We supply drive units to builders of full-size walking robots, who fit them in hips and knees. We need a planetary robot joint actuator that they can bolt in and plug in.

1. Output: 120 N m steady (30 kg on a 0.4 m limb), 400 N m for seconds, 100 rpm (600 degrees a second), endless both ways.
2. The limb hangs on the output alone. It pushes with up to 1,000 N across the axis, 40 mm ahead of the output face.
3. At most 190 mm across, 90 mm long and 3.8 kg.
4. The fixed limb has twelve M4 screws on a 157 mm circle, round a 140 mm opening. The moving limb has three 6 mm dowels on 55 mm, three M5 screws on 40 mm in line with them, and three M5 on 50 mm midway between.
5. Supply is 48 V and 30 A steady (1,440 W), 60 A for seconds. Control is CAN at 1 Mbit/s. Both run on to the next joint, by XT60 and three-pole GH plugs.
6. The output angle must be known at switch-on, without a homing move.
7. Play at the output of 15 arcmin at most. With power off, a person can swing the limb by hand.
8. Dry, dusty halls at 0 to 40 °C. Both limbs are aluminium and may take heat. Lubrication is for life, and none may reach motor or electronics.
9. 600 a year, at a works cost of 1,100 euros or less.

The maker is a precision engineering firm with turning, milling, sheet metal, gear cutting and assembly. Its suppliers offer castings, forgings, mouldings, pressings, heat treatment, coatings, windings and electronics.

# The design

**Torque inside a 157 mm screw circle**

The fixed limb's screws set the motor's size. An M4 on a 157 mm circle reaches in to 76.5 mm from the axis, so with a wall inside the threads the rotor must turn in a bore of 150 mm. Length is the other limit.

I compare ratios first. At 6:1 the motor would need 70 N m at peak, with 5% lost in the gears. At 30:1 the rotor would turn at 3,000 rpm and its inertia would weigh on a hand at the limb seven times as much as at 11.4:1. At 11.4:1 the motor needs 400/11.4/0.95 = 37 N m at peak, 11 N m steady and 1,140 rpm.

An inner rotor would put the 14.5 mm of teeth and back iron outside the air gap. In the same 149 mm the gap's radius falls from about 69 to 60 mm, and torque, which goes with the square, falls by a quarter. I take an outer rotor. With a 20 mm stack, 37 N m is 537 N round the gap, or 62 kPa: high, but for seconds only. Steady torque needs 19 kPa.

The stator has 36 slots and the rotor 42 magnets, 3 mm thick, in a steel yoke. At 1,140 rpm the field alternates at 400 Hz. Sheet of 0.2 mm would lose less, but takes 100 strikes a stack where 0.35 mm takes 57. The price decides for 0.35 mm.

**Gears in the hollow of the motor**

A plain planetary stage with a 15-tooth sun needs a ring of 156 teeth for this ratio. At module 1 that is 156 mm, far too wide for the stator's 108 mm bore. Set ahead of the motor, its 15 mm face would take the length from 87 to 102 mm. Stepped planets fit inside: sun 15, wheel 39, pinion 18, ring 72, so 1 + 39/15 × 72/18 = 11.4. The orbit's radius is 27 mm, and the wheels sweep 94.4 mm in a tube bored to 96.5.

At peak each planet takes 400/(3 × 0.027) = 4.9 kN: 1.6 kN from the sun and 3.4 kN from the ring. Pins held at one end only would press their 8 mm long aluminium seats with over 700 MPa, so they would fail. The carrier therefore has two sides. The output flange is the front half, with three posts, and a plate closes it. Even with the whole 4.9 kN in the middle of the 26 mm span, an 8.03 mm pin sees 32 N m and about 630 MPa, which hardened 100Cr6 bears, as it yields above 1,500 MPa.

Sun and planets are case-hardened 16MnCr5; the ring is 42CrMo4 with hardened teeth. A hob can't run out beside a larger wheel, so pinion and wheel are separate. The pinion's teeth run on as a spline, and the wheel is bonded over them in a jig that times all three planets alike. Finishing the flanks after hardening would share the load more evenly; at this price they stay as cut.

Four dowels on a 92 mm circle centre the ring gear and take its 365 N m, about 2 kN each. The eight M3 screws only hold it down.

**One bearing for the limb**

The limb's 1,000 N acts 58 mm ahead of the bearing's middle and tips it with 58 N m. Two ball bearings set apart would cost length. One crossed roller bearing of 90 × 106 × 8 mm takes both loads. Its equivalent static load is 1,000 + 2 × 58,000/98 = 2.2 kN, against a rating of 12.4 kN. Two screwed rings clamp it. Each seat is 0.2 mm shorter than the bearing, so the rings grip it before they land.

The rotor has a 6804 on its hub, held both ways, and a 6800 on the sun's nose, with a wave washer ahead of it. The hub bearing sits in a cover that also shuts the gear room off from the motor. With its seals, the bonded spline, a small sealed bearing in the hollow sun and a lip seal at the output, the 15 g of grease should stay in.

**Making it at 600 a year**

Die castings would need costly tools for few parts, and the gear seats would still be machined to 0.02 mm. I turn and mill the case from 6061. Flange, inner ring, carrier plate and rotor disc are 7075 because they carry the output's or the rotor's loads. The laminations are different: 34,200 a year pay for a compound die. Bearings, magnets, seal, screws and plugs are bought. The touch guard is moulded as a plain cup and the openings in its side are milled, so its tool needs no slides.

The stator is bonded on the housing's tube and the yoke on the disc, each with 0.02 mm of nominal room, because these two seats centre a 0.5 mm air gap. The stack's bore may be 0.11 mm over size, so its teeth are trued to the tube's bore within 0.04 mm of run-out before the compound cures.

**Heat, angle and wiring**

I estimate 105 W in the winding at steady torque. The case has roughly 0.09 m² with its grooves; at 10 W/m²K and 60 K that sheds 54 W at best. The limb must take the rest, and at full speed the gears' 66 W as well. Thermistors on all three phases let the controller cut back. In a 40 °C hall the case would reach 100 °C and burn a hand, so a nylon touch guard stands 7 mm off the shell and 5 mm behind the lid. Its slots are 6 mm wide. ISO 13857 asks for 10 mm behind such a slot, but from the guard's outer face it is 9 mm to the shell and 7 mm to the lid, so a fingertip can still burn. The slots must be narrowed to 4 mm before release, and cooling tested with them. At the plugs it is open, so that a hand can reach them. Rear plate and lid can still burn there, so a hot-surface sign beside the gap says to let the joint cool before plugging. The guard also ends at the mounting face. The outer ring ahead of it stays bare between the limbs and can burn too, so the robot's builder must cover or mark it.

A sensor on the rotor alone can't tell which of 11.4 turns it is in. A thin shaft from the output therefore runs back through the hollow sun and carries a magnet to the drive board. A second sensor there reads a 14-pole ring on the rotor. Both chips share the board, so no cable crosses a moving joint.

The board lies behind the rotor. Six 100 V MOSFETs give their heat through a soft pad to the lid, and through the board and a firm pad to the rear plate. Two XT60 and two GH sockets sit on a ledge that carries their mouths outside the lid, so joints chain without opening anything. The phase leads leave the stator at the front, turn back through a channel in the shell and reach a plug under the lid's hood. A steel guard keeps them off the rotor.

**Putting it together**

The wound stator goes on the housing, then leads and guard. Ring gear, output with its bearing, and outer ring follow from the front. Planets and carrier plate go in from the rear, then grease. The rotor comes as a unit with the gear cover and is let down on a guide against its magnets' pull; the cover's screws are driven through windows in the rotor. Shell, rear plate, output cap with its shaft, board, lid and touch guard finish it. Guard and board come off with screws, and so does the lid once its bead of sealant is cut. The carrier plate is bonded to its pins and the gear room is sealed, so a worn gear is a job for our works, not for the field.

**Check against the brief**

1. 120 N m, 400 N m and 100 rpm: to be tested. The pins are sized for the peak; the teeth have still to prove it. Rotation is endless: met, with no stop and no crossing cable.
2. Limb load: met. The bearing has a static margin of 5.7, and the 40 N m of tipping at the output face adds only about 0.65 kN to an M5 screw, against some 6 kN of preload at class 8.8.
3. Size: met, 188 mm across and 87 mm long over the touch guard. Mass: 3.48 kg by my tally of pieces, of which the guard is 0.09 kg. That is under 3.8 kg; to be weighed.
4. Limb patterns: met. Screws and dowels lie on the circles asked for, and the boss's foot is 130 mm across, inside the 140 mm opening.
5. Supply: to be tested, and probably missed by a little. Full steady output takes 1,257/0.95 + 105 = 1,428 W, which leaves 12 W for iron and board losses, so I expect full steady torque slightly below 100 rpm. 60 A gives 2,880 W, so 400 N m can't be had at 100 rpm, which needs 4,190 W at the output alone. I ask the buyer: may both full torques come at lower speed? The plug types: met, with two XT60 and two three-pole GH. CAN at 1 Mbit/s: to be tested on a chain of joints. Each power socket carries 30 A steady, so joints on one chain must share that; two can't give full steady torque at full speed together.
6. Angle at switch-on: met, by the magnet on the output's own shaft.
7. Play: (0.06 + 0.02)/27 rad = 10 arcmin by nominal sizes; to be tested with real teeth. Swinging by hand, once the switch has opened the winding's short: to be tested.
8. Temperature, dust and grease tightness: to be tested. Lubrication for life isn't shown: how long the 15 g lasts at the gears' heat has to be worked out. The steady rating holds only on a metal limb that takes half the winding's heat, more under the touch guard, and, at speed, the gears' too. Bare, the lid would keep out coarse dust only, for it has 0.3 mm of room round board and sockets. A bead of silicone sealant fills that room and runs under the lid's foot; flange sealant lies under the output cap. The foot still lands on metal, so the thermal pad keeps its squeeze of 0.4 mm.
9. Works cost: not costed; pieces, bought parts and assembly must be priced against the 1,100 euros before release. Machining from stock, 0.35 mm sheet, flanks left as cut and catalogue bearings serve it.

There are three more weak spots, and all stay open. There is no brake, so the limb drops when power goes. The drive must therefore short the winding when power fails, until a hand switch frees the limb; at 120 N m it then sinks at about 105/120 = 0.9 rad/s. That need is missed so far: how the short holds without supply, and how the switch opens it, has to be worked out. There is no fuse, so the robot must have one: 30 A, slow, at the head of each chain. The planets share load less evenly than with finished flanks; teeth, needles and pins must be worked out for the most loaded planet, and the flanks finished after hardening if they don't bear it.

The model below still lacks the winding's short, its switch and the touch guard's 4 mm slots. They hold up its release.

design.py (build123d, millimetres) builds the pieces and their assembly, and ends with product, the parts list, where each made piece names the folder of its shop programs. Its other words: bodies: what moves as one, the first standing still; joins: how the copies of a body hold; joints: a tree, each at 0 in the pose drawn; flexible: thin and springy; couples: gears, screws, belts and cables; cables: drawn only; order: each copy with the way it comes from, and how far; show: about six seconds of the product at work; stands: false if it is held, hung or bolted down; mounted: what a wall, door or bench holds; part_of: the larger machine; in_place: wound, tied or threaded where it sits; yearly: how many are made in a year; spec: the ratings, loads, sizes and flows of such a product; drives: what moves each axis; tools: tool points with their payload; tolerances: datums, sizes and fits that matter, by piece. Part 1 of 2:

FILE: design.py
"""Planetary joint actuator, 188 mm: outer-rotor motor 137 x 20, stepped planets 11.4:1, two encoders, 48 V drive on CAN.

The pieces are drawn about the joint's axis, z, which points out of the output; the mounting face is z = 0.
"""
import math

from build123d import *


# ---- Fits and threads
EDGE = 0.3  # broken edge
LEAD = 0.5  # lead-in
PILOT, WIDE_PILOT = 0.03, 0.06  # play of a pilot, off the shaft; the wide one is for the shell's bore
PRESS = 0.03  # interference, on the shaft
JOURNAL = 0.01  # a bearing's journal is this much over size at k5, and under size at g6
POSITION = 0.02  # zone for the seats of planet pins and dowels, which set the gears' centres
FINE_BOND, BOND, WIDE_BOND = 0.02, 0.04, 0.1  # room for glue; the fine one is for seats that centre, the wide one for the encoder's ring
PITCH = {2: 0.4, 2.5: 0.45, 3: 0.5, 4: 0.7, 5: 0.8}
CLEAR = {2: 2.2, 2.5: 2.7, 3: 3.4, 4: 4.3}
POINT = 140  # drill point
REAM_STOCK, REAM_RUN_OUT = 0.2, 0.6
OUTPUT_ANGLE = 20

# ---- Front housing
BODY_D = 170
PLATE_Z = -3.5
BOSS_D, BOSS_Z, BOSS_FOOT = 125, 6.5, 2.5
MOUNT_PCD, MOUNT_COUNT, MOUNT_START, MOUNT_THREAD = 157, 12, 15, 8
RIM_SCREWS = [(x, y) for y in (76.5, -76.5) for x in (12, -12)]
HEAD_BORE, HEAD_DEPTH = 4.8, 2.5  # counterbore for M2.5
SPIGOT_D, WEB_Z = 150, -5.5
RING_SEAT_D, RING_ROOM_D, RING_WEB_Z = 101, 84, -12.5
TUBE_BORE, TUBE_Z, TUBE_SHOULDER_D = 96.5, -34, 111
GEAR_ROOM_D, FLUTE_W, FLUTE_ARC = 102, 10, 44  # flutes in the tube leave a rib for each screw of the gear cover
POCKET_IN, POCKET_OUT, POCKET_Z, POCKET_R, RIB_W = 58, 73, -2, 4.5, 5
POCKETS = [a for a in range(0, 360, 360 // MOUNT_COUNT) if a != 90]
NOTCH_W, NOTCH_START, NOTCH_END = 18, 56.5, 79  # way for the motor's leads
KEY_AT, KEY_D = 57, 8  # round keyway for the stator

# ---- Finned shell
SHELL_Z = -43.5
FINS, FIN_PITCH, FIN_W, FIN_ROOT_D = 16, 2.5, 1, 165
BAY_W, BAY_ARC, CHANNEL_ARC = 12, 16, 5  # bays between the inner ribs
REAR_THREAD = 7
SPRING_PIN_D, SPRING_PIN_L, SPRING_PIN_WALL, SPRING_PIN_CHAMFER, SPRING_PIN_SLOT = 2, 10, 0.4, 0.45, 0.24  # ISO 8752
SPRING_PIN_AT = RIM_SCREWS[2]  # it clocks the rear plate

# ---- Output bearing, its two rings and the seal
CROSS_D, CROSS_OD, CROSS_B, CROSS_ROLLER = 90, 106, 8, 4
CLAMP = 0.2  # the seats are this much shorter than the bearing, which may be 0.12 under its width; each ring springs until its far edge lands
OUTER_Z, OUTER_PCD, OUTER_THREAD = 15, 116, 7
OUTER_BEVEL_D, OUTER_BEVEL = 106, 0.7
INNER_D, INNER_Z, INNER_PCD = 96, 16, 80.5
INNER_SCREWS = [a for a in range(0, 360, 30) if a % 120]
JACK_SINK = 5.4
SEAL_OD, SEAL_Z, SEAL_W = 102, 8.5, 4
STEP_D, STEP_Z = 100.5, 13.5  # the step in the outer ring's mouth keeps the seal in
SEAL_GRIP, LIP_GRIP = 0.3, 0.6  # the free seal is this much larger than its seat, and smaller than its track
SUNK_HEAD, SUNK_LAND, SUNK_L = 7.6, 0.2, 14  # DIN 7991 M4
OUTER_SINK, INNER_SINK = 8, 8.4

# ---- Output flange, which is the carrier's front half
FLANGE_D, FLANGE_Z, FLANGE_PLAY = 70, 22, 0.1
SPOKE_W, HUB_R, SPOKE_ROOT_R, SPOKE_TIP_R = 11.5, 17.5, 2.2, 1.5
DOWEL_PCD, DOWEL_D = 55, 6
NEAR_PCD, FAR_PCD, OUTPUT_THREAD = 40, 50, 9
CAP_D, CAP_Z, CAP_SEAT_Z, CAP_PCD, CAP_THREAD = 29, 19.5, 15.5, 23, 5.5
CAP_BOSS_D, CAP_BOSS_Z = 14, 9.5
COLLAR_D, CARRIER_Z, POST_Z = 95, -2, -28
POST_IN, POST_OUT, POST_ROOM, POST_R = 18, 34.5, 21, 1.5
POST_SCREW_AT, POST_SCREW_GAP, POST_THREAD, POST_SINK = 30, 9.6, 10.5, 8.8  # the largest head that the standard allows lies below the face
POST_DOWEL_AT, POST_DOWEL, POST_DOWEL_L, POST_DOWEL_DEPTH = 24.5, 5, 12, 8.5
PLATE_DOWEL_DEPTH, VENT_D = 3.7, 2
WELL_D, WELL_Z = 12, 13.5  # grease wells
PIN_D, PIN_Z, PIN_L = 8, 6, 38
PIN_FLOOR_Z, PUNCH_D = -32.2, 4  # the carrier plate keeps each pin from walking out, and lets a punch through
PLATE_PIN_HOLE, PLATE_DOWEL_HOLE = PIN_D + PRESS + FINE_BOND, POST_DOWEL + BOND  # the plate slides on: the pins centre it, and it is bonded to them and to the dowels
BACK_D, BACK_BORE, BACK_Z = 73, 38, -33  # carrier plate

# ---- Gears
# The gear room is filled for life with 15 g of synthetic EP gear grease, NLGI 1, for -40 to 150 C.
MODULE, PRESSURE_ANGLE, SHIFT = 1, 20, 0.3
SUN_BACKLASH, RING_BACKLASH = 0.03, 0.03  # off each gear of that mesh; with the needles' play, 10 arcmin at the output
SUN_TEETH, WHEEL_TEETH, PINION_TEETH, RING_TEETH, PLANETS = 15, 39, 18, 72, 3
RATIO = 1 + WHEEL_TEETH / SUN_TEETH * RING_TEETH / PINION_TEETH
ORBIT = MODULE * (SUN_TEETH + WHEEL_TEETH) / 2
SUN_TIP_D = MODULE * (SUN_TEETH + 2 + 2 * SHIFT)
WHEEL_TIP_D = MODULE * (WHEEL_TEETH + 2 - 2 * SHIFT)
PINION_TIP_D = MODULE * (PINION_TEETH + 2 + 2 * SHIFT)
RING_TIP_D, RING_ROOT_D, RING_ROOT_R = 71, MODULE * (RING_TEETH + 2.5 + 2 * SHIFT), 0.38
RING_D, RING_FLANGE_D, RING_FRONT_Z, RING_BACK_Z, RING_PCD = 83, 100.6, -2.5, -17.5, 92
RING_SCREWS = [a for a in range(0, 360, 30) if a % 90]
RING_DOWELS, RING_DOWEL, RING_DOWEL_L, RING_DOWEL_DEPTH = 4, 5, 8, 5.2  # they alone centre the ring, and take its torque
RING_DOWEL_HOLE = RING_DOWEL + BOND
PINION_WASHER, WHEEL_WASHER, END_PLAY = (8.1, 14, 0.5), (8.1, 21, 1), 0.1  # bore, outside, thickness; the wide one keeps the wheel on its spline
PLANET_FRONT_Z, PLANET_BACK_Z = CARRIER_Z - PINION_WASHER[2] - END_PLAY, POST_Z + WHEEL_WASHER[2] + END_PLAY
WHEEL_W, WHEEL_HOLE_D, TIMING_HOLE_D, WHEEL_HOLE_PCD = 8.5, 4, 3, 26.5
TIMING_HOLES = range(0, 360, 120)  # where a tooth of the wheel is in line with one of the pinion
WHEEL_HOLES = [a for a in range(0, 360, 40) if a not in TIMING_HOLES]
WHEEL_Z = PLANET_BACK_Z + WHEEL_W
PINION_SPLINE_D, PINION_SPLINE_BORE = 19, 17.2
SUN_SPLINE_D, SUN_SPLINE_BORE = 16, 14.3
NEEDLE_D, NEEDLE_L, NEEDLES, NEEDLE_PLAY = 1.5, 10, 12, 0.02
NEEDLE_OD = PIN_D + PRESS + 2 * NEEDLE_D + NEEDLE_PLAY
SPACER_D, SPACER_BORE, SPACER_L = 10.8, 8.2, 4

# ---- The rotor's two bearings (bore, outside, width)
NOSE_BEARING, HUB_BEARING = (10, 19, 5), (20, 32, 7)  # 6800, sprung, in the output flange; 6804, held both ways, in the gear cover
NOSE_Z, HUB_Z = 4, -37.4
SUN_FRONT_Z, SUN_BACK_Z, SUN_NECK_D, SUN_BORE = -18, -38.5, 12, 6
HUB_SNAP, COVER_SNAP, SNAP_PLAY, SNAP_GAP = (19.3, 22.6, 0.55), (28.1, 32.9, 0.65), 0.1, 2  # snap rings without ears: bore, outside, thickness
SNAP_Z = HUB_Z + HUB_BEARING[2]
WAVE_OD, WAVE_ID, WAVE_T, WAVE_HIGH, WAVE_FREE, WAVE_BITE = 18.6, 15.3, 0.25, 1, 1.9, 0.2

# ---- Gear cover, which shuts the grease in
COVER_D, COVER_T, COVER_SPIGOT_BORE, COVER_SPIGOT_Z = 109, 2, 92, -31.5
COVER_HUB_D, COVER_FRONT_Z, COVER_LIP_BORE, COVER_BACK_Z = 36.5, -28.6, 29.5, -38.4
COVER_PCD, COVER_SCREWS, COVER_START, COVER_THREAD = 102, 6, 15, 7
COVER_HEAD, COVER_SINK, COVER_SCREW_L = 5.6, 5.8, 8  # ISO 10642 M2.5

# ---- Motor
# With magnets at 100 C and 5% lost in the gears, the output gives 120 N m at 30 A and 400 N m at 100 A; the controller allows 105 A.
SLOTS, POLES = 36, 42
STATOR_D, STATOR_BORE, SLOT_ROOT_D = 137, 108, 114
TOOTH_W, SHOE_W, SHOE_AT = 5, 8.6, 67.3
SHEETS, SHEET_T, INSULATOR_T = 57, 0.35, 0.5
STACK_Z = -11
STACK_BACK_Z = STACK_Z - SHEETS * SHEET_T  # the stack is gauged under load to this height within 0.2, by a sheet more or less
COIL_IN, COIL_OUT, COIL_IN_W, COIL_OUT_W, COIL_END, LINER = 57.3, 66.9, 9.6, 11.3, 2.5, 0.2
COIL_Z = STACK_Z + INSULATOR_T + COIL_END
LINK_IN, LINK_OUT = 56, 58.2  # the ring of links between the coils
SPLICE_W, SPLICE_IN, SPLICE_OUT, SPLICE_Z = 15, 58.5, 63, -2.5  # the sleeved joints to the leads
BEAD_D, BEAD_L, BEADS = 2, 4, [(60.5, 80), (60.5, 100), (65, 110)]  # radius and angle of a thermistor on a coil of each phase
AIR_GAP, MAGNET_T, MAGNET_W, MAGNET_L = 0.5, 3, 9.2, 20
YOKE_BORE, YOKE_D, YOKE_Z = STATOR_D + 2 * (AIR_GAP + MAGNET_T), 149, -34
STATOR_SEAT_D, YOKE_SEAT_D = STATOR_BORE - FINE_BOND, YOKE_BORE - FINE_BOND  # they centre the air gap, and are bonded with retaining compound for 175 C
STATOR_BORE_BAND = [0, 0.11]  # for each sheet, and for the stack, which is bonded on a mandrel
FINGER_BORE, FINGER_Z = 140, -28
DISC_FRONT_Z, DISC_BACK_Z, DISC_THIN_Z, DISC_HUB_D, DISC_THIN_D, DISC_BEVEL = -37, -41.3, -39, 44, 108, 1.5
HUB_SHOULDER_D, HUB_MOAT_D, HUB_MOAT_Z, HUB_BACK_BORE, HUB_BACK_Z = 23, 39, -39, 22, -43.3
WINDOWS, WINDOW_IN, WINDOW_OUT, WINDOW_SPOKE, WINDOW_R = 6, 36, 62, 20, 6  # the wide spokes keep the rotor square against the magnets' pull

# ---- The motor's leads, and the guard between them and the rotor
LEAD_D, LEAD_PITCH, LEAD_Z, LEAD_Y, LEAD_BEND = 3, 3.3, -3.8, 78.5, 9
NTC_LEAD_D, NTC_LEAD_X, BEAD_LEAD_D = 1.2, -6.3, 0.8
GUARD_T, GUARD_W, GUARD_Y, GUARD_SLANT, GUARD_TIP_Z = 0.5, 16.6, 76.3, 5, -45
GUARD_FOOT, GUARD_FOOT_Y, GUARD_R, GUARD_THREAD = (39, 4.3), 68.6, 1.5, 3.1
GUARD_SCREWS = [(x, GUARD_FOOT_Y) for x in (17.3, -17.3)]

# ---- Rear plate and lid
REAR_D, REAR_Z, REAR_LAND_Z, FLOOR_D, FLOOR_Z, REAR_BORE = 168, -45.5, -41, 84, -42.4, 36
REAR_RIBS, REAR_RIB_W, REAR_POCKET_IN = 12, 6, 55
REAR_POCKETS = [a for a in range(15, 360, 360 // REAR_RIBS) if abs(a - 90) > 15]
OPENING_D, OPENING_TOP, OPENING_W, OPENING_FLAT = 82, 19.5, 48, -40.5  # for the encoders, and the pins of the power sockets
PIN_SLOT = (23, 9)  # for the pins of the phase socket
ROOM_D, ROOM_W, ROOM_FLAT, ROOM_Z, ROOM_R = 106, 80, -42.5, -44.6, 4.5
STUD_D, STUD_R = 7, 2.2
SLOT_W, SLOT_H, SLOT_AT = 27, 10, 76.5  # the phase plug goes through it
GROMMET_T, GROMMET_SLIT, EYE_W, EYE_H, EYE_AT = 2, 0.5, 13.5, 3.8, (-1, 78.1)
LID_Z, LID_WALL, HOOD_W, HOOD_END, HOOD_R = -58, 1.5, 29, 82, 5.5
LID_PCD, LID_SCREWS, EAR_D, EAR_T = 117, (30, 60, 120, 150, 210, 330), 7, 2
SINK_W, SINK_H, SINK_R = 68, 14, 5
GROOVES, GROOVE_W, GROOVE_PITCH, GROOVE_L, GROOVE_DEPTH = 3, 2.5, 4, 62, 6
LID_PLAY = 0.3  # round board and sockets
PORCH_Y, PORCH_T, HOLLOW_R = -37.5, 1.2, 3.2  # the lid is stepped down over each CAN socket, so that a finger reaches the plug's latch

# ---- Touch guard, which keeps hands off the hot case
TOUCH_D, TOUCH_T, TOUCH_Z, TOUCH_BACK_Z = 188, 2, -1, -65
TOUCH_SLOTS, TOUCH_SLOT_W, TOUCH_SLOT_L, TOUCH_ROWS = 48, 6, 24, (-30, -58)  # two rows of slots round its side
TOUCH_VENTS = [(48, 76, 13), (24, 44, 18), (12, 20, 18)]  # number, inner radius and length of the slots behind
TOUCH_BAY_W, TOUCH_BAY_Y, TOUCH_BAY_ARC = 90, -36, 50  # it is open at the plugs
TOUCH_PCD, TOUCH_SCREWS, TOUCH_POST_D = 138, (60, 120, 210, 330), 9

# ---- Encoders and board; places on the board are seen from the rear
# Both sensors are on the board's underside. The rotor's ring has 14 poles, so its field has died away on the axis; the output's magnet puts 1 mT on the rotor's sensor, against 66.
ROTOR_MAGNET, ROTOR_SENSOR_AT = (26, 34, 2.5), (0, -17)  # bore, outside, thickness
OUTPUT_MAGNET = (4, 2)  # diameter, thickness; it gives its sensor 55 mT
SHAFT_D, SHAFT_SEAT_D, SHAFT_SEAT_L, SHAFT_JOURNAL_Z, SHAFT_BACK_Z = 5, 4, 6, -34, -42
STEADY_BEARING = (5, 8, 2.5)  # MR85: it centres the shaft's free end, and shuts the sun's bore
CUP_D, CUP_DEPTH = 4.1, 1  # for the output's magnet
BOARD_D, BOARD_T, BOARD_TOP, LEDGE_W, LEDGE_Y = 104, 1.6, 46, 78, -47.5  # the ledge carries the sockets out of the lid
BOARD_Z, PARTS_Z = REAR_Z, REAR_Z - BOARD_T
BOARD_SCREWS = [(side * x, y) for x, y in ((27, 39), (48, 4), (30, -34)) for side in (1, -1)]
BOARD_DOWELS, BOARD_DOWEL, BOARD_DOWEL_L, BOARD_DOWEL_HOLE = [(48, -4), (-48, -4)], 2, 6, 2.1
FET_Y, FET_PITCH, FET_BODY = 26, 11.5, (9.9, 10.4, 2.3)
FET_PLACES = [((k - 2.5) * FET_PITCH, FET_Y) for k in range(6)]
PAD_W, PAD_H, PAD_R, PAD_T, PAD_SQUEEZE = 66, 10, 2, 2, 0.4
BOARD_PAD_T = 1  # under the MOSFETs' row, it takes the lid's push
SINK_Z = PARTS_Z - FET_BODY[2] - PAD_T + PAD_SQUEEZE
POWER_PITCH, POWER_BODY = 7.2, (15.6, 16.4, 8.3)  # AMASS XT60PW-M
POWER_PLACES = [(x, LEDGE_Y + POWER_BODY[1]) for x in (-14.5, 14.5)]  # a finger goes between the plugs
BUS_PLACES, BUS_BODY = [(-33, -44.3), (33, -44.3)], (7, 4.2, 4.3)  # JST GH, 3 poles
PHASE_AT, PHASE_PITCH, PHASE_BODY, PHASE_PLUG_L = (0, 38), 7, (23, 11, 8), 9
POWER_HOLE, PHASE_HOLE = 2.7, 3.2
NTC_AT, NTC_BODY, NTC_PLUG_L = (17.5, 41), (5.8, 4.2, 4.3), 2  # JST GH, 2 poles

UP = (Align.CENTER, Align.CENTER, Align.MIN)
DOWN = (Align.CENTER, Align.CENTER, Align.MAX)


# ---- Sketches and cutters that several pieces share
def polar(r, angle):
    return r * math.cos(math.radians(angle)), r * math.sin(math.radians(angle))


def front(z):
    return Location((0, 0, z))


def rear(z):
    """A face that looks to the rear."""
    return Location((0, 0, z), (0, 180, 0))


def chamfered(corners):
    """The points of a half section. A corner is (diameter, z) or (diameter, z, chamfer)."""
    points = []
    for before, corner, after in zip(corners[-1:] + corners, corners, corners[1:] + corners[:1]):
        here = Vector(corner[0] / 2, corner[1])
        ways = [(Vector(c[0] / 2, c[1]) - here).normalized() * corner[2] for c in (before, after)] if len(corner) > 2 else [Vector()]
        points += [((here + way).X, (here + way).Y) for way in ways]
    return points


def half_section(corners):
    with BuildSketch(Plane.XZ) as sketch:
        with BuildLine():
            Polyline(*chamfered(corners), close=True)
        make_face()
    return sketch.sketch


def cutter(corners):
    with BuildPart() as tool:
        revolve(half_section(corners), Axis.Z)
    return tool.part


def point_length(d):
    return d / 2 / math.tan(math.radians(POINT / 2))


def plain_hole(d, depth, sink=None, blind=False):
    """A hole down from z = 0, its mouth sunk at 90 degrees."""
    sink = sink or d + 2 * EDGE
    return cutter([(0, 0), (sink, 0), (d, (d - sink) / 2), (d, -depth), (0, -depth - blind * point_length(d))])


def tapped_hole(d, depth):
    """A blind thread; the core hole runs three pitches further."""
    core, drilled = d - PITCH[d], depth + 3 * PITCH[d]
    return cutter([(0, 0), (d + EDGE, 0), (d, -EDGE / 2), (d, -depth), (core, -depth), (core, -drilled), (0, -drilled - point_length(core))])


def reamed_hole(d, depth):
    """A blind dowel hole; the drill runs a little further."""
    core, drilled = d - REAM_STOCK, depth + REAM_RUN_OUT
    return cutter([(0, 0), (d + 2 * EDGE, 0), (d, -EDGE), (d, -depth), (core, -depth), (core, -drilled), (0, -drilled - point_length(core))])


def counterbore(depth):
    return cutter([(0, 0), (HEAD_BORE, 0), (HEAD_BORE, -HEAD_DEPTH), (CLEAR[2.5], -HEAD_DEPTH), (CLEAR[2.5], -depth), (0, -depth)])


def snap_groove(ring):
    bore, outside, thick = ring
    return cutter([(bore, SNAP_Z), (outside, SNAP_Z), (outside, SNAP_Z + thick + SNAP_PLAY), (bore, SNAP_Z + thick + SNAP_PLAY)])


def flank(teeth, shift, inner_d, outer_d, thinned):
    """Radius and half angle of an involute tooth, from root to tip."""
    alpha = math.radians(PRESSURE_ANGLE)
    base = MODULE * teeth / 2 * math.cos(alpha)
    half = (math.pi / 2 + 2 * shift * math.tan(alpha) - thinned / MODULE) / teeth + math.tan(alpha) - alpha
    first, last = (math.sqrt(max((d / 2 / base) ** 2 - 1, 0)) for d in (inner_d, outer_d))
    rolls = [math.sqrt(first**2 + (last**2 - first**2) * (k / 4) ** 1.5) for k in range(5)]
    return [(base * math.hypot(1, t), math.degrees(half - t + math.atan(t))) for t in rolls]


def toothed(teeth, shift, inner_d, outer_d, thinned, start=0):
    """An involute wheel with a tooth at the angle start. Not thinned but thickened, it is the hole of an inner gear."""
    side, step = flank(teeth, shift, inner_d, outer_d, thinned), 360 / teeth
    foot, tip = side[0][1], side[-1][1]
    with BuildSketch() as sketch:
        with BuildLine():
            for middle in (start + k * step for k in range(teeth)):
                for way in (-1, 1):
                    Spline(*[polar(r, middle + way * a) for r, a in side])
                    if side[0][0] > inner_d / 2 + 0.01:
                        Line(polar(inner_d / 2, middle + way * foot), polar(side[0][0], middle + way * foot))
                ThreePointArc(*[polar(outer_d / 2, middle + a) for a in (-tip, 0, tip)])
                ThreePointArc(*[polar(inner_d / 2, middle + a) for a in (foot, step / 2, step - foot)])
        make_face()
    return sketch.sketch


def hobbed(teeth, shift, thinned):
    return toothed(teeth, shift, MODULE * (teeth - 2.5 + 2 * shift), MODULE * (teeth + 2.2 + 2 * shift), thinned)


def sector(inner, outer, count, rib, corner):
    """One of count openings between parallel ribs, about +x."""
    with BuildSketch() as sketch:
        apex = rib / 2 / math.sin(math.pi / count)
        x, y = polar(2 * outer, 180 / count)
        Polygon((apex, 0), (apex + x, -y), (apex + x, y), align=None)
        Circle(outer, mode=Mode.INTERSECT)
        Circle(inner, mode=Mode.SUBTRACT)
        fillet(sketch.vertices(), corner)
    return sketch.sketch


# ---- Case
STATOR_SEAT_Z = STACK_Z + INSULATOR_T
FRONT_HOUSING = [
    (CROSS_OD, BOSS_Z, LEAD), (BOSS_D, BOSS_Z, EDGE), (BOSS_D, BOSS_FOOT), (BOSS_D + 2 * BOSS_FOOT, 0), (BODY_D, 0, EDGE), (BODY_D, PLATE_Z, EDGE),
    (SPIGOT_D - WIDE_PILOT, PLATE_Z), (SPIGOT_D - WIDE_PILOT, WEB_Z, EDGE), (TUBE_SHOULDER_D, WEB_Z), (TUBE_SHOULDER_D, STATOR_SEAT_Z),
    (STATOR_SEAT_D, STATOR_SEAT_Z), (STATOR_SEAT_D, TUBE_Z, LEAD), (TUBE_BORE, TUBE_Z, LEAD), (TUBE_BORE, RING_WEB_Z),
    (RING_ROOM_D, RING_WEB_Z, EDGE), (RING_ROOM_D, WEB_Z, LEAD), (RING_SEAT_D, WEB_Z), (RING_SEAT_D, 0, EDGE), (CROSS_OD, 0)]


def housing_pockets():
    with BuildSketch() as sketch:
        with Locations(*[Rot(0, 0, a) for a in POCKETS]):
            add(sector(POCKET_IN, POCKET_OUT, MOUNT_COUNT, RIB_W, POCKET_R))
        with Locations((0, NOTCH_START)):
            RectangleRounded(NOTCH_W, NOTCH_END - NOTCH_START, POCKET_R, align=(Align.CENTER, Align.MIN))
    return sketch.sketch


def tube_flute():
    start = COVER_START + (360 / COVER_SCREWS - FLUTE_ARC) / 2
    with BuildSketch() as sketch:
        SlotArc(Edge.make_circle((GEAR_ROOM_D - FLUTE_W) / 2, start_angle=start, end_angle=start + FLUTE_ARC), FLUTE_W)
    return sketch.sketch


def make_front_housing():
    with BuildPart() as part:
        revolve(half_section(FRONT_HOUSING), Axis.Z)
        extrude(front(POCKET_Z) * housing_pockets(), WEB_Z - POCKET_Z, dir=(0, 0, 1), mode=Mode.SUBTRACT)
        with BuildSketch(Plane.XY.offset(TUBE_Z)), PolarLocations(0, COVER_SCREWS):
            add(tube_flute())
        extrude(amount=RING_WEB_Z - TUBE_Z, mode=Mode.SUBTRACT)
        with Locations((0, -KEY_AT, STATOR_SEAT_Z)):
            Cylinder(KEY_D / 2, STATOR_SEAT_Z - TUBE_Z, align=DOWN, mode=Mode.SUBTRACT)
        with PolarLocations(MOUNT_PCD / 2, MOUNT_COUNT, MOUNT_START):  # the limb's M4 screws pass into the shell
            add(plain_hole(CLEAR[4], -PLATE_Z, CLEAR[4] + EDGE), mode=Mode.SUBTRACT)
        with Locations(*RIM_SCREWS):
            add(counterbore(-PLATE_Z), mode=Mode.SUBTRACT)
        with Locations(front(BOSS_Z)), PolarLocations(OUTER_PCD / 2, MOUNT_COUNT, MOUNT_START):
            add(tapped_hole(4, OUTER_THREAD), mode=Mode.SUBTRACT)
        with Locations(front(WEB_Z)):
            with Locations(*[polar(RING_PCD / 2, a) for a in RING_SCREWS]):
                add(plain_hole(CLEAR[3], WEB_Z - RING_WEB_Z, CLEAR[3] + EDGE), mode=Mode.SUBTRACT)
            with PolarLocations(RING_PCD / 2, RING_DOWELS):
                add(reamed_hole(RING_DOWEL, RING_DOWEL_DEPTH), mode=Mode.SUBTRACT)
                Cylinder(VENT_D / 2, WEB_Z - RING_WEB_Z, align=DOWN, mode=Mode.SUBTRACT)
        with Locations(rear(WEB_Z)), Locations(*GUARD_SCREWS):
            add(tapped_hole(2, GUARD_THREAD), mode=Mode.SUBTRACT)
        with Locations(front(TUBE_Z)), PolarLocations(COVER_PCD / 2, COVER_SCREWS, COVER_START):
            add(tapped_hole(2.5, COVER_THREAD), rotation=(180, 0, 0), mode=Mode.SUBTRACT)
    return part.part


COVER_Z, COVER_SEAT_D = TUBE_Z - COVER_T, HUB_BEARING[1] + FINE_BOND
GEAR_COVER = [
    (COVER_SEAT_D, COVER_FRONT_Z, EDGE), (COVER_HUB_D, COVER_FRONT_Z, EDGE), (COVER_HUB_D, TUBE_Z), (COVER_SPIGOT_BORE, TUBE_Z), (COVER_SPIGOT_BORE, COVER_SPIGOT_Z),
    (TUBE_BORE - PILOT, COVER_SPIGOT_Z, LEAD), (TUBE_BORE - PILOT, TUBE_Z), (COVER_D, TUBE_Z), (COVER_D, COVER_Z, EDGE), (COVER_HUB_D, COVER_Z),
    (COVER_HUB_D, COVER_BACK_Z, EDGE), (COVER_LIP_BORE, COVER_BACK_Z), (COVER_LIP_BORE, HUB_Z), (COVER_SEAT_D, HUB_Z)]


def make_gear_cover():
    with BuildPart() as part:
        revolve(half_section(GEAR_COVER), Axis.Z)
        add(snap_groove(COVER_SNAP), mode=Mode.SUBTRACT)
        with Locations(front(COVER_Z)), PolarLocations(COVER_PCD / 2, COVER_SCREWS, COVER_START):
            add(plain_hole(CLEAR[2.5], COVER_T, COVER_SINK), rotation=(180, 0, 0), mode=Mode.SUBTRACT)
    return part.part


GUARD_KNEE_Y = GUARD_Y - GUARD_SLANT


def guard_foot():
    with BuildSketch() as sketch:
        with Locations((0, GUARD_FOOT_Y)):
            RectangleRounded(*GUARD_FOOT, GUARD_R)
        with Locations(*GUARD_SCREWS):
            Circle(CLEAR[2] / 2, mode=Mode.SUBTRACT)
    return sketch.sketch


def make_lead_guard():
    """Its foot shuts the lead way and its tongue the shell's channel; the grommet holds its tip."""
    with BuildPart() as part:
        with BuildSketch(Plane.YZ):
            with BuildLine():
                FilletPolyline((GUARD_FOOT_Y, WEB_Z), (GUARD_KNEE_Y, WEB_Z), (GUARD_Y, WEB_Z - GUARD_SLANT), (GUARD_Y, GUARD_TIP_Z), radius=2 * GUARD_T)
                offset(amount=GUARD_T, side=Side.RIGHT)
            make_face()
        extrude(amount=GUARD_W / 2, both=True)
        fillet(part.edges().filter_by(Axis.Y).group_by(Axis.Z)[0], GUARD_R)
        extrude(front(WEB_Z - GUARD_T) * guard_foot(), GUARD_T, dir=(0, 0, 1))
    return part.part


SHELL = [(SPIGOT_D, PLATE_Z, EDGE), (BODY_D, PLATE_Z), (BODY_D, SHELL_Z), (SPIGOT_D, SHELL_Z, EDGE)]
FIN_GAP = FIN_PITCH - FIN_W
BAYS = [(a, CHANNEL_ARC if a % 180 == 90 else BAY_ARC) for a in range(0, 360, 360 // MOUNT_COUNT)]


def shell_bays():
    with BuildSketch() as sketch:
        for middle, arc in BAYS:
            SlotArc(Edge.make_circle(SPIGOT_D / 2, start_angle=middle - arc / 2, end_angle=middle + arc / 2), BAY_W)
    return sketch.sketch


def make_finned_shell():
    with BuildPart() as part:
        revolve(half_section(SHELL), Axis.Z)
        with BuildSketch(Plane.XZ):
            with Locations(*[(FIN_ROOT_D / 2, PLATE_Z - k * FIN_PITCH) for k in range(FINS)]):
                Rectangle(BODY_D - FIN_ROOT_D, FIN_GAP, align=(Align.MIN, Align.MAX))
        revolve(axis=Axis.Z, mode=Mode.SUBTRACT)
        extrude(front(SHELL_Z) * shell_bays(), PLATE_Z - SHELL_Z, dir=(0, 0, 1), mode=Mode.SUBTRACT)
        with Locations(front(PLATE_Z)):
            with PolarLocations(MOUNT_PCD / 2, MOUNT_COUNT, MOUNT_START):
                add(tapped_hole(4, MOUNT_THREAD), mode=Mode.SUBTRACT)
            with Locations(*RIM_SCREWS):
                add(tapped_hole(2.5, REAR_THREAD), mode=Mode.SUBTRACT)
        with Locations(rear(SHELL_Z)), PolarLocations(MOUNT_PCD / 2, MOUNT_COUNT, MOUNT_START):
            add(tapped_hole(3, REAR_THREAD), mode=Mode.SUBTRACT)
        with Locations(Pos(*SPRING_PIN_AT) * rear(SHELL_Z)):
            add(plain_hole(SPRING_PIN_D, SPRING_PIN_L + REAR_Z - SHELL_Z + LEAD, blind=True), mode=Mode.SUBTRACT)
    return part.part


OUTER_RING_Z = BOSS_Z + CLAMP
OUTER_RING = [
    (SEAL_OD, OUTER_Z - OUTER_BEVEL), (OUTER_BEVEL_D, OUTER_Z), (BOSS_D, OUTER_Z, EDGE), (BOSS_D, OUTER_RING_Z, EDGE),
    (CROSS_OD + PILOT, OUTER_RING_Z, EDGE), (CROSS_OD + PILOT, CROSS_B), (SEAL_OD, CROSS_B, EDGE), (SEAL_OD, SEAL_Z + SEAL_W),
    (STEP_D, SEAL_Z + SEAL_W), (STEP_D, STEP_Z), (SEAL_OD, STEP_Z)]


def make_outer_ring():
    with BuildPart() as part:
        revolve(half_section(OUTER_RING), Axis.Z)
        with Locations(front(OUTER_Z)), PolarLocations(OUTER_PCD / 2, MOUNT_COUNT, MOUNT_START):
            add(plain_hole(CLEAR[4], OUTER_Z - BOSS_Z, OUTER_SINK), mode=Mode.SUBTRACT)
    return part.part


REAR_PLATE = [
    (FLOOR_D, REAR_LAND_Z), (SPIGOT_D - WIDE_PILOT, REAR_LAND_Z, LEAD), (SPIGOT_D - WIDE_PILOT, SHELL_Z), (REAR_D, SHELL_Z), (REAR_D, REAR_Z, LEAD),
    (REAR_BORE, REAR_Z), (REAR_BORE, FLOOR_Z), (FLOOR_D, FLOOR_Z)]


def round_with_ledge(d, width, flat, top):
    """A circle that is cut off at top, and squared out below to a flat of this width."""
    with BuildSketch() as sketch:
        Circle(d / 2)
        with Locations((0, flat)):
            Rectangle(width, -flat, align=(Align.CENTER, Align.MIN))
            Rectangle(2 * d, top - flat, align=(Align.CENTER, Align.MIN), mode=Mode.INTERSECT)
    return sketch.sketch


def board_room():
    """The room for the drive board: round, with a flat at the sockets."""
    with BuildSketch() as sketch:
        add(round_with_ledge(ROOM_D, ROOM_W, ROOM_FLAT, ROOM_D))
        fillet([v for v in sketch.vertices() if v.Y < -1], ROOM_R)
    return sketch.sketch


def board_well():
    """The same room below the board, less the studs that carry the board."""
    with BuildSketch() as sketch:
        add(board_room())
        for x, y in BOARD_SCREWS + BOARD_DOWELS:  # the lower studs run out sideways, clear of the CAN sockets' copper
            SlotCenterPoint((1.5 * x, y * (1.5 if y > 0 else 1)), (x, y), STUD_D, mode=Mode.SUBTRACT)
        offset(amount=-STUD_R)
        offset(amount=STUD_R)
    return sketch.sketch


def rear_openings():
    with BuildSketch() as sketch:
        add(round_with_ledge(OPENING_D, OPENING_W, OPENING_FLAT, OPENING_TOP))
        fillet([v for v in sketch.vertices() if abs(v.Y) > 1], ROOM_R)
        with Locations(PHASE_AT):
            SlotOverall(*PIN_SLOT)
    return sketch.sketch


def rear_pocket():
    return sector(REAR_POCKET_IN, POCKET_OUT, REAR_RIBS, REAR_RIB_W, POCKET_R)


def lead_slot():
    with BuildSketch() as sketch:
        with Locations((0, SLOT_AT)):
            SlotOverall(SLOT_W, SLOT_H)
    return sketch.sketch


def make_rear_plate():
    with BuildPart() as part:
        revolve(half_section(REAR_PLATE), Axis.Z)
        with BuildSketch(Plane.XY.offset(SHELL_Z)), Locations(*[Rot(0, 0, a) for a in REAR_POCKETS]):
            add(rear_pocket())
        extrude(amount=REAR_LAND_Z - SHELL_Z, mode=Mode.SUBTRACT)
        extrude(front(REAR_Z) * board_well(), ROOM_Z - REAR_Z, dir=(0, 0, 1), mode=Mode.SUBTRACT)
        for opening in (rear_openings(), lead_slot()):
            extrude(front(REAR_Z) * opening, REAR_LAND_Z - REAR_Z, dir=(0, 0, 1), mode=Mode.SUBTRACT)
        with Locations(rear(REAR_Z)):
            with PolarLocations(MOUNT_PCD / 2, MOUNT_COUNT, MOUNT_START):
                add(plain_hole(CLEAR[3], SHELL_Z - REAR_Z, CLEAR[3] + EDGE), mode=Mode.SUBTRACT)
            with Locations(*[polar(LID_PCD / 2, a) for a in LID_SCREWS], *[polar(TOUCH_PCD / 2, a) for a in TOUCH_SCREWS], *BOARD_SCREWS):
                add(plain_hole(2.5, REAR_LAND_Z - REAR_Z, 2.5 + EDGE), mode=Mode.SUBTRACT)
            with Locations(*BOARD_DOWELS):
                add(plain_hole(BOARD_DOWEL, REAR_LAND_Z - REAR_Z), mode=Mode.SUBTRACT)
        with Locations((*SPRING_PIN_AT, SHELL_Z)):
            Cylinder(SPRING_PIN_D / 2, SHELL_Z - REAR_Z, align=DOWN, mode=Mode.SUBTRACT)
    return part.part


def grommet_outline():
    """It fills the slot round the leads and the guard's tip, and is slit to go over them."""
    with BuildSketch() as sketch:
        with Locations((0, SLOT_AT)):
            SlotOverall(SLOT_W - BOND, SLOT_H - BOND)
        with Locations(EYE_AT):
            SlotOverall(EYE_W, EYE_H, mode=Mode.SUBTRACT)
            Rectangle(GROMMET_SLIT, SLOT_H, align=(Align.CENTER, Align.MAX), mode=Mode.SUBTRACT)
        with Locations((0, GUARD_Y - GUARD_T / 2)):
            Rectangle(GUARD_W + 0.2, GUARD_T + 0.2, mode=Mode.SUBTRACT)
    return sketch.sketch


def make_lead_grommet():
    with BuildPart() as part:
        extrude(grommet_outline(), GROMMET_T, dir=(0, 0, 1))
    return part.part


def lid_inside():
    with BuildSketch() as sketch:
        add(board_room())
        with Locations((0, HOOD_END)):
            RectangleRounded(HOOD_W, HOOD_END, HOOD_R, align=(Align.CENTER, Align.MAX))
        fillet([v for v in sketch.vertices() if v.Y > 0 and abs(math.hypot(v.X, v.Y) - ROOM_D / 2) < 0.01 and abs(v.X) < HOOD_W], HOOD_R + LID_WALL)
    return sketch.sketch


def lid_outside():
    with BuildSketch() as sketch:
        offset(lid_inside(), LID_WALL)
    return sketch.sketch


def lid_foot():
    """The lid's outline with its ears."""
    with BuildSketch() as sketch:
        add(lid_outside())
        for a in LID_SCREWS:
            SlotCenterPoint(polar(ROOM_D / 2, a), polar(LID_PCD / 2, a), EAR_D)
        offset(amount=ROOM_R)
        offset(amount=-ROOM_R)
    return sketch.sketch


def lid_sink():
    with BuildSketch() as sketch:
        with Locations((0, FET_Y)):
            RectangleRounded(SINK_W, SINK_H, SINK_R)
    return sketch.sketch


PORCH_X = POWER_PLACES[1][0] + POWER_BODY[0] / 2 + LID_PLAY + LID_WALL
PORCH_CEILING_Z = PARTS_Z - BUS_BODY[2] - LID_PLAY
PORCH_Z = PORCH_CEILING_Z - PORCH_T
LID_NOTCHES = [  # middle, width and top of the ways through the wall
    (0, LEDGE_W + 2 * LID_PLAY, PARTS_Z - LID_PLAY),
    *[(x, body[0] + 2 * LID_PLAY, PARTS_Z - body[2] - LID_PLAY) for places, body in ((BUS_PLACES, BUS_BODY), (POWER_PLACES, POWER_BODY)) for x, _ in places]]


def lid_porches(wall=0):
    with BuildSketch() as sketch:
        with Locations((PORCH_X - wall, PORCH_Y + wall)):
            RectangleRounded(ROOM_D / 2, ROOM_D / 2, ROOM_R + wall, align=(Align.MIN, Align.MAX))
        mirror(about=Plane.YZ)
    return sketch.sketch


def lid_hollow():
    """The inside where it has its full height."""
    with BuildSketch() as sketch:
        add(lid_inside())
        add(lid_porches(LID_WALL), mode=Mode.SUBTRACT)
        offset(amount=-HOLLOW_R)
        offset(amount=HOLLOW_R)
    return sketch.sketch


def make_lid():
    with BuildPart() as part:
        extrude(front(LID_Z) * lid_outside(), REAR_Z - LID_Z, dir=(0, 0, 1))
        extrude(front(LID_Z) * lid_porches(), PORCH_Z - LID_Z, dir=(0, 0, 1), mode=Mode.SUBTRACT)
        chamfer(part.faces().sort_by(Axis.Z)[0].edges(), LEAD)
        extrude(front(REAR_Z - EAR_T) * lid_foot(), EAR_T, dir=(0, 0, 1))
        extrude(front(PORCH_CEILING_Z) * lid_inside(), REAR_Z - PORCH_CEILING_Z, dir=(0, 0, 1), mode=Mode.SUBTRACT)
        extrude(front(LID_Z + LID_WALL) * lid_hollow(), REAR_Z - LID_Z, dir=(0, 0, 1), mode=Mode.SUBTRACT)
        extrude(front(LID_Z) * lid_sink(), SINK_Z - LID_Z, dir=(0, 0, 1))  # the heat sink over the MOSFETs
        with BuildSketch(Plane.XY.offset(LID_Z)):
            with Locations((0, FET_Y)), GridLocations(0, GROOVE_PITCH, 1, GROOVES):
                SlotOverall(GROOVE_L, GROOVE_W)
        extrude(amount=GROOVE_DEPTH, mode=Mode.SUBTRACT)
        for x, width, top in LID_NOTCHES:
            with Locations((x, ROOM_FLAT, REAR_Z)):
                Box(width, 2 * (PORCH_Y - ROOM_FLAT), REAR_Z - top, align=DOWN, mode=Mode.SUBTRACT)
        with Locations(front(REAR_Z)), Locations(*[polar(LID_PCD / 2, a) for a in LID_SCREWS]):
            Cylinder(CLEAR[2.5] / 2, EAR_T, align=DOWN, mode=Mode.SUBTRACT)
    return part.part


TOUCH_GUARD = [
    (TOUCH_D - 2 * TOUCH_T, TOUCH_Z), (TOUCH_D, TOUCH_Z), (TOUCH_D, TOUCH_BACK_Z, 1), (0, TOUCH_BACK_Z), (0, TOUCH_BACK_Z + TOUCH_T),
    (TOUCH_D - 2 * TOUCH_T, TOUCH_BACK_Z + TOUCH_T)]


def touch_places(count, r, z):
    """Places for slots, clear of the bay for the plugs."""
    return [Rot(0, 0, k * 360 / count) * Pos(r, 0, z) for k in range(count) if abs(k * 360 / count - 270) > TOUCH_BAY_ARC]


def make_touch_guard():
    with BuildPart() as part:
        revolve(half_section(TOUCH_GUARD), Axis.Z)
        with Locations(front(TOUCH_ROWS[0])), PolarLocations(TOUCH_D / 2, TOUCH_SLOTS):
            Box(3 * TOUCH_T, TOUCH_SLOT_W, TOUCH_SLOT_L, align=UP, mode=Mode.SUBTRACT)
        with Locations(*touch_places(TOUCH_SLOTS, TOUCH_D / 2, TOUCH_ROWS[1])):
            Box(3 * TOUCH_T, TOUCH_SLOT_W, TOUCH_SLOT_L, align=UP, mode=Mode.SUBTRACT)
        for count, r, length in TOUCH_VENTS:
            with Locations(*touch_places(count, r, TOUCH_BACK_Z)):
                Box(length, TOUCH_SLOT_W, 3 * TOUCH_T, align=(Align.MIN, Align.CENTER, Align.CENTER), mode=Mode.SUBTRACT)
        with Locations((0, TOUCH_BAY_Y, TOUCH_BACK_Z)):
            Box(TOUCH_BAY_W, TOUCH_D, REAR_Z - TOUCH_BACK_Z, align=(Align.CENTER, Align.MAX, Align.MIN), mode=Mode.SUBTRACT)
        with Locations(*[(*polar(TOUCH_PCD / 2, a), TOUCH_BACK_Z) for a in TOUCH_SCREWS]):  # hollow posts stand on the rear plate
            Cylinder(TOUCH_POST_D / 2, REAR_Z - TOUCH_BACK_Z, align=UP)
            Cylinder(HEAD_BORE / 2, REAR_Z - EAR_T - TOUCH_BACK_Z, align=UP, mode=Mode.SUBTRACT)
            Cylinder(CLEAR[2.5] / 2, REAR_Z - TOUCH_BACK_Z, align=UP, mode=Mode.SUBTRACT)
    return part.part


# ---- Output
SEAT_Z = CROSS_B - CLAMP
NOSE_FLOOR_Z = NOSE_Z + WAVE_HIGH
OUTPUT_FLANGE = [
    (CAP_D, FLANGE_Z, EDGE), (FLANGE_D - FLANGE_PLAY, FLANGE_Z), (FLANGE_D - FLANGE_PLAY, SEAT_Z), (CROSS_D, SEAT_Z, LEAD), (CROSS_D, 0), (COLLAR_D, 0, EDGE),
    (COLLAR_D, CARRIER_Z, EDGE), (2 * POST_OUT, CARRIER_Z), (2 * POST_OUT, POST_Z, EDGE), (2 * POST_IN, POST_Z), (2 * POST_IN, CARRIER_Z),
    (NOSE_BEARING[1], CARRIER_Z, EDGE), (NOSE_BEARING[1], NOSE_FLOOR_Z), (CAP_BOSS_D, NOSE_FLOOR_Z), (CAP_BOSS_D, CAP_SEAT_Z, LEAD), (CAP_D, CAP_SEAT_Z)]
POST_ANGLES = [(k + 0.5) * 360 / PLANETS for k in range(PLANETS)]
POST_SCREWS = [(Rot(0, 0, a) * Pos(POST_SCREW_AT, side * POST_SCREW_GAP / 2)).position for a in POST_ANGLES for side in (-1, 1)]


def spokes():
    with BuildSketch() as sketch:
        RegularPolygon(HUB_R, 6, major_radius=False)
        with PolarLocations(0, 3):
            Rectangle(2 * FLANGE_D, SPOKE_W)
        Circle((FLANGE_D - FLANGE_PLAY) / 2, mode=Mode.INTERSECT)
        fillet([v for v in sketch.vertices() if math.hypot(v.X, v.Y) < HUB_R + 2], SPOKE_ROOT_R)
        fillet([v for v in sketch.vertices() if math.hypot(v.X, v.Y) > FLANGE_D / 2 - 1], SPOKE_TIP_R)
    return sketch.sketch


def posts():
    with BuildSketch() as sketch:
        Circle(POST_OUT)
        Circle(POST_IN, mode=Mode.SUBTRACT)
        with PolarLocations(ORBIT, PLANETS):
            Circle(POST_ROOM, mode=Mode.SUBTRACT)
        fillet(sketch.vertices(), POST_R)
    return sketch.sketch


def make_output_flange():
    with BuildPart() as part:
        revolve(half_section(OUTPUT_FLANGE), Axis.Z)
        with BuildSketch(Plane.XY.offset(INNER_Z)):
            Circle(FLANGE_D)
            add(spokes(), mode=Mode.SUBTRACT)
        extrude(amount=FLANGE_Z - INNER_Z, mode=Mode.SUBTRACT)
        chamfer(part.faces().filter_by(Plane.XY).sort_by(Axis.Z)[-1].outer_wire().edges(), EDGE)
        with BuildSketch(Plane.XY.offset(POST_Z)):
            Circle(FLANGE_D)
            add(posts(), mode=Mode.SUBTRACT)
        extrude(amount=CARRIER_Z - POST_Z, mode=Mode.SUBTRACT)
        with Locations(front(FLANGE_Z)):
            with PolarLocations(DOWEL_PCD / 2, 3):  # the limb's dowels; the holes run on to the planet pins
                add(plain_hole(DOWEL_D, FLANGE_Z - PIN_Z), mode=Mode.SUBTRACT)
            with PolarLocations(NEAR_PCD / 2, 3):
                add(tapped_hole(5, OUTPUT_THREAD), mode=Mode.SUBTRACT)
            with PolarLocations(FAR_PCD / 2, 3, 60):
                add(tapped_hole(5, OUTPUT_THREAD), mode=Mode.SUBTRACT)
        with Locations(front(CAP_SEAT_Z)), PolarLocations(CAP_PCD / 2, 6):
            add(tapped_hole(2.5, CAP_THREAD), mode=Mode.SUBTRACT)
        with Locations(front(SEAT_Z)), Locations(*[polar(INNER_PCD / 2, a) for a in INNER_SCREWS]):
            add(plain_hole(4, SEAT_Z - CARRIER_Z, 4 + EDGE), mode=Mode.SUBTRACT)
        with Locations(front(CARRIER_Z)):
            with PolarLocations(ORBIT, PLANETS):
                add(plain_hole(PIN_D, PIN_Z - CARRIER_Z), rotation=(180, 0, 0), mode=Mode.SUBTRACT)
            with PolarLocations(ORBIT, 2 * PLANETS, 30):
                Cylinder(WELL_D / 2, WELL_Z - CARRIER_Z, align=UP, mode=Mode.SUBTRACT)
        with Locations(front(POST_Z)):
            with Locations(*POST_SCREWS):
                add(tapped_hole(4, POST_THREAD), rotation=(180, 0, 0), mode=Mode.SUBTRACT)
            with PolarLocations(POST_DOWEL_AT, PLANETS, POST_ANGLES[0]):
                add(reamed_hole(POST_DOWEL, POST_DOWEL_DEPTH), rotation=(180, 0, 0), mode=Mode.SUBTRACT)
    return part.part


INNER_RING = [(FLANGE_D, INNER_Z, EDGE), (INNER_D, INNER_Z, LEAD), (INNER_D, CROSS_B, EDGE), (FLANGE_D, CROSS_B, LEAD)]


def make_inner_ring():
    with BuildPart() as part:
        revolve(half_section(INNER_RING), Axis.Z)
        with Locations(front(INNER_Z)):
            with Locations(*[polar(INNER_PCD / 2, a) for a in INNER_SCREWS]):
                add(plain_hole(CLEAR[4], INNER_Z - CROSS_B, INNER_SINK), mode=Mode.SUBTRACT)
            with PolarLocations(INNER_PCD / 2, 3):  # M4 jacking threads
                add(plain_hole(4, INNER_Z - CROSS_B, JACK_SINK), mode=Mode.SUBTRACT)
    return part.part


CENTRE_CAP = [
    (0, CAP_Z), (CAP_D - 0.1, CAP_Z, 0.15), (CAP_D - 0.1, CAP_SEAT_Z, EDGE), (CAP_BOSS_D - PILOT, CAP_SEAT_Z), (CAP_BOSS_D - PILOT, CAP_BOSS_Z, LEAD), (0, CAP_BOSS_Z)]


def make_centre_cap():
    with BuildPart() as part:
        revolve(half_section(CENTRE_CAP), Axis.Z)
        with Locations(front(CAP_Z)), PolarLocations(CAP_PCD / 2, 6):
            add(counterbore(CAP_Z - CAP_SEAT_Z), mode=Mode.SUBTRACT)
        with Locations(rear(CAP_BOSS_Z)):
            add(reamed_hole(SHAFT_SEAT_D, SHAFT_SEAT_L + LEAD), mode=Mode.SUBTRACT)
    return part.part


SHAFT_FRONT_Z, CUP_Z = CAP_BOSS_Z + SHAFT_SEAT_L, SHAFT_BACK_Z + CUP_DEPTH
SHAFT_JOURNAL_D = STEADY_BEARING[0] - 2 * JOURNAL  # it slides in its bearing
ENCODER_SHAFT = [
    (0, SHAFT_FRONT_Z), (SHAFT_SEAT_D + PRESS, SHAFT_FRONT_Z, EDGE), (SHAFT_SEAT_D + PRESS, CAP_BOSS_Z), (SHAFT_D, CAP_BOSS_Z), (SHAFT_D, SHAFT_JOURNAL_Z),
    (SHAFT_JOURNAL_D, SHAFT_JOURNAL_Z - 1), (SHAFT_JOURNAL_D, SHAFT_BACK_Z, 0.2), (CUP_D, SHAFT_BACK_Z), (CUP_D, CUP_Z), (0, CUP_Z)]


def make_encoder_shaft():
    with BuildPart() as part:
        revolve(half_section(ENCODER_SHAFT), Axis.Z)
    return part.part


CARRIER_PLATE = [(BACK_BORE, POST_Z, EDGE), (BACK_D, POST_Z, EDGE), (BACK_D, BACK_Z, EDGE), (BACK_BORE, BACK_Z, LEAD)]


def make_carrier_plate():
    with BuildPart() as part:
        revolve(half_section(CARRIER_PLATE), Axis.Z)
        with Locations(front(BACK_Z)), Locations(*POST_SCREWS):
            add(plain_hole(CLEAR[4], POST_Z - BACK_Z, POST_SINK), rotation=(180, 0, 0), mode=Mode.SUBTRACT)
        with Locations(front(POST_Z)):
            with PolarLocations(ORBIT, PLANETS):
                add(plain_hole(PLATE_PIN_HOLE, POST_Z - PIN_FLOOR_Z), mode=Mode.SUBTRACT)
                Cylinder(PUNCH_D / 2, POST_Z - BACK_Z, align=DOWN, mode=Mode.SUBTRACT)
            with PolarLocations(POST_DOWEL_AT, PLANETS, POST_ANGLES[0]):
                add(plain_hole(PLATE_DOWEL_HOLE, PLATE_DOWEL_DEPTH), mode=Mode.SUBTRACT)
                Cylinder((POST_DOWEL - REAM_STOCK) / 2, POST_Z - PIN_FLOOR_Z, align=DOWN, mode=Mode.SUBTRACT)
                Cylinder(VENT_D / 2, POST_Z - BACK_Z, align=DOWN, mode=Mode.SUBTRACT)
    return part.part


PIN_BACK_Z = PIN_Z - PIN_L
PLANET_PIN = [(0, PIN_Z), (PIN_D + PRESS, PIN_Z, LEAD), (PIN_D + PRESS, PIN_BACK_Z, LEAD), (0, PIN_BACK_Z)]


def make_planet_pin():
    with BuildPart() as part:
        revolve(half_section(PLANET_PIN), Axis.Z)
    return part.part


# ---- Gears
RING_GEAR = [
    (RING_TIP_D, RING_FRONT_Z), (RING_FLANGE_D, RING_FRONT_Z, EDGE), (RING_FLANGE_D, WEB_Z, LEAD), (RING_D, WEB_Z, LEAD), (RING_D, RING_BACK_Z, LEAD), (RING_TIP_D, RING_BACK_Z)]


def ring_teeth():
    with BuildSketch() as sketch:
        add(toothed(RING_TEETH, SHIFT, RING_TIP_D - 0.2, RING_ROOT_D, -RING_BACKLASH))
        fillet([v for v in sketch.vertices() if math.hypot(v.X, v.Y) > RING_ROOT_D / 2 - 0.01], RING_ROOT_R)
    return sketch.sketch


def make_ring_gear():
    with BuildPart() as part:
        revolve(half_section(RING_GEAR), Axis.Z)
        extrude(front(RING_BACK_Z) * ring_teeth(), RING_FRONT_Z - RING_BACK_Z, dir=(0, 0, 1), mode=Mode.SUBTRACT)
        with Locations(rear(WEB_Z)):
            with Locations(*[polar(RING_PCD / 2, a) for a in RING_SCREWS]):
                add(plain_hole(3, RING_FRONT_Z - WEB_Z, 3 + EDGE), mode=Mode.SUBTRACT)
            with PolarLocations(RING_PCD / 2, RING_DOWELS):
                add(plain_hole(RING_DOWEL_HOLE, RING_FRONT_Z - WEB_Z), mode=Mode.SUBTRACT)
    return part.part


def cut_teeth(teeth, shift, thinned, top, bottom):
    """What the hob takes from a blank."""
    with BuildPart() as gaps:
        with BuildSketch(Plane.XY.offset(bottom)):
            Circle(MODULE * (teeth / 2 + 3))
            add(hobbed(teeth, shift, thinned), mode=Mode.SUBTRACT)
        extrude(amount=top - bottom)
    return gaps.part

def sun_spline():
    """The hole for the sun's shortened teeth, with room for glue on their flanks."""
    return toothed(SUN_TEETH, SHIFT, SUN_SPLINE_BORE - 0.2, SUN_SPLINE_D, SUN_BACKLASH - BOND)


def pinion_spline():
    return toothed(PINION_TEETH, SHIFT, PINION_SPLINE_BORE - 0.2, PINION_SPLINE_D, RING_BACKLASH - BOND)


NOSE_D, NOSE_SHOULDER_Z = NOSE_BEARING[0] - JOURNAL, NOSE_Z - NOSE_BEARING[2]
STEADY_SEAT_D, STEADY_Z = STEADY_BEARING[1] + FINE_BOND, SUN_BACK_Z + STEADY_BEARING[2]
SUN_GEAR = [
    (SUN_BORE, NOSE_Z, EDGE), (NOSE_D, NOSE_Z, LEAD), (NOSE_D, NOSE_SHOULDER_Z), (SUN_NECK_D, NOSE_SHOULDER_Z), (SUN_NECK_D, SUN_FRONT_Z),
    (SUN_TIP_D, SUN_FRONT_Z, LEAD), (SUN_TIP_D, POST_Z), (SUN_SPLINE_D - FINE_BOND, POST_Z), (SUN_SPLINE_D - FINE_BOND, SUN_BACK_Z, LEAD),
    (STEADY_SEAT_D, SUN_BACK_Z, EDGE), (STEADY_SEAT_D, STEADY_Z), (SUN_BORE, STEADY_Z, EDGE)]


def make_sun_gear():
    with BuildPart() as part:
        revolve(half_section(SUN_GEAR), Axis.Z)
        add(cut_teeth(SUN_TEETH, SHIFT, SUN_BACKLASH, SUN_FRONT_Z, SUN_BACK_Z), mode=Mode.SUBTRACT)  # the teeth run on as the rotor's spline
    return part.part


PLANET_PINION = [
    (NEEDLE_OD, PLANET_FRONT_Z, EDGE), (PINION_TIP_D, PLANET_FRONT_Z, LEAD), (PINION_TIP_D, WHEEL_Z), (PINION_SPLINE_D - BOND, WHEEL_Z),
    (PINION_SPLINE_D - BOND, PLANET_BACK_Z, LEAD), (NEEDLE_OD, PLANET_BACK_Z, EDGE)]


def make_planet_pinion():
    with BuildPart() as part:
        revolve(half_section(PLANET_PINION), Axis.Z)
        add(cut_teeth(PINION_TEETH, SHIFT, RING_BACKLASH, PLANET_FRONT_Z, PLANET_BACK_Z), mode=Mode.SUBTRACT)  # the teeth run on as the wheel's spline
    return part.part


PLANET_WHEEL = [(PINION_SPLINE_BORE, WHEEL_Z, EDGE), (WHEEL_TIP_D, WHEEL_Z, LEAD), (WHEEL_TIP_D, PLANET_BACK_Z, LEAD), (PINION_SPLINE_BORE, PLANET_BACK_Z)]


def make_planet_wheel():
    with BuildPart() as part:
        revolve(half_section(PLANET_WHEEL), Axis.Z)
        add(cut_teeth(WHEEL_TEETH, -SHIFT, SUN_BACKLASH, WHEEL_Z, PLANET_BACK_Z), mode=Mode.SUBTRACT)
        extrude(front(PLANET_BACK_Z) * pinion_spline(), WHEEL_W, dir=(0, 0, 1), mode=Mode.SUBTRACT)
        for d, angles in ((WHEEL_HOLE_D, WHEEL_HOLES), (TIMING_HOLE_D, TIMING_HOLES)):
            with Locations(*[(*polar(WHEEL_HOLE_PCD / 2, a), WHEEL_Z) for a in angles]):
                add(plain_hole(d, WHEEL_W), mode=Mode.SUBTRACT)
    return part.part


NEEDLE_SPACER = [(SPACER_BORE, SPACER_L, EDGE), (SPACER_D, SPACER_L, EDGE), (SPACER_D, 0), (SPACER_BORE, 0)]


def make_needle_spacer():
    with BuildPart() as part:
        revolve(half_section(NEEDLE_SPACER), Axis.Z)
    return part.part


# ---- Motor
def stator_outline():
    with BuildSketch() as sketch:
        with PolarLocations(0, SLOTS):
            Rectangle(SHOE_AT, TOOTH_W, align=(Align.MIN, Align.CENTER))
            with Locations((SHOE_AT, 0)):
                Rectangle(TOOTH_W, SHOE_W, align=(Align.MIN, Align.CENTER))
        Circle(STATOR_D / 2, mode=Mode.INTERSECT)
        Circle(SLOT_ROOT_D / 2)
        Circle(STATOR_BORE / 2, mode=Mode.SUBTRACT)
        with BuildSketch():  # the tab that clocks the stack
            with Locations((0, -KEY_AT)):
                Circle(KEY_D / 2 - 0.1)
            Circle(SLOT_ROOT_D / 2 - 1, mode=Mode.INTERSECT)
    return sketch.sketch


def make_lamination():
    with BuildPart() as part:
        extrude(stator_outline(), SHEET_T, dir=(0, 0, 1))
    return part.part


def make_end_insulator():
    with BuildPart() as part:
        extrude(stator_outline(), INSULATOR_T, dir=(0, 0, 1))
    return part.part
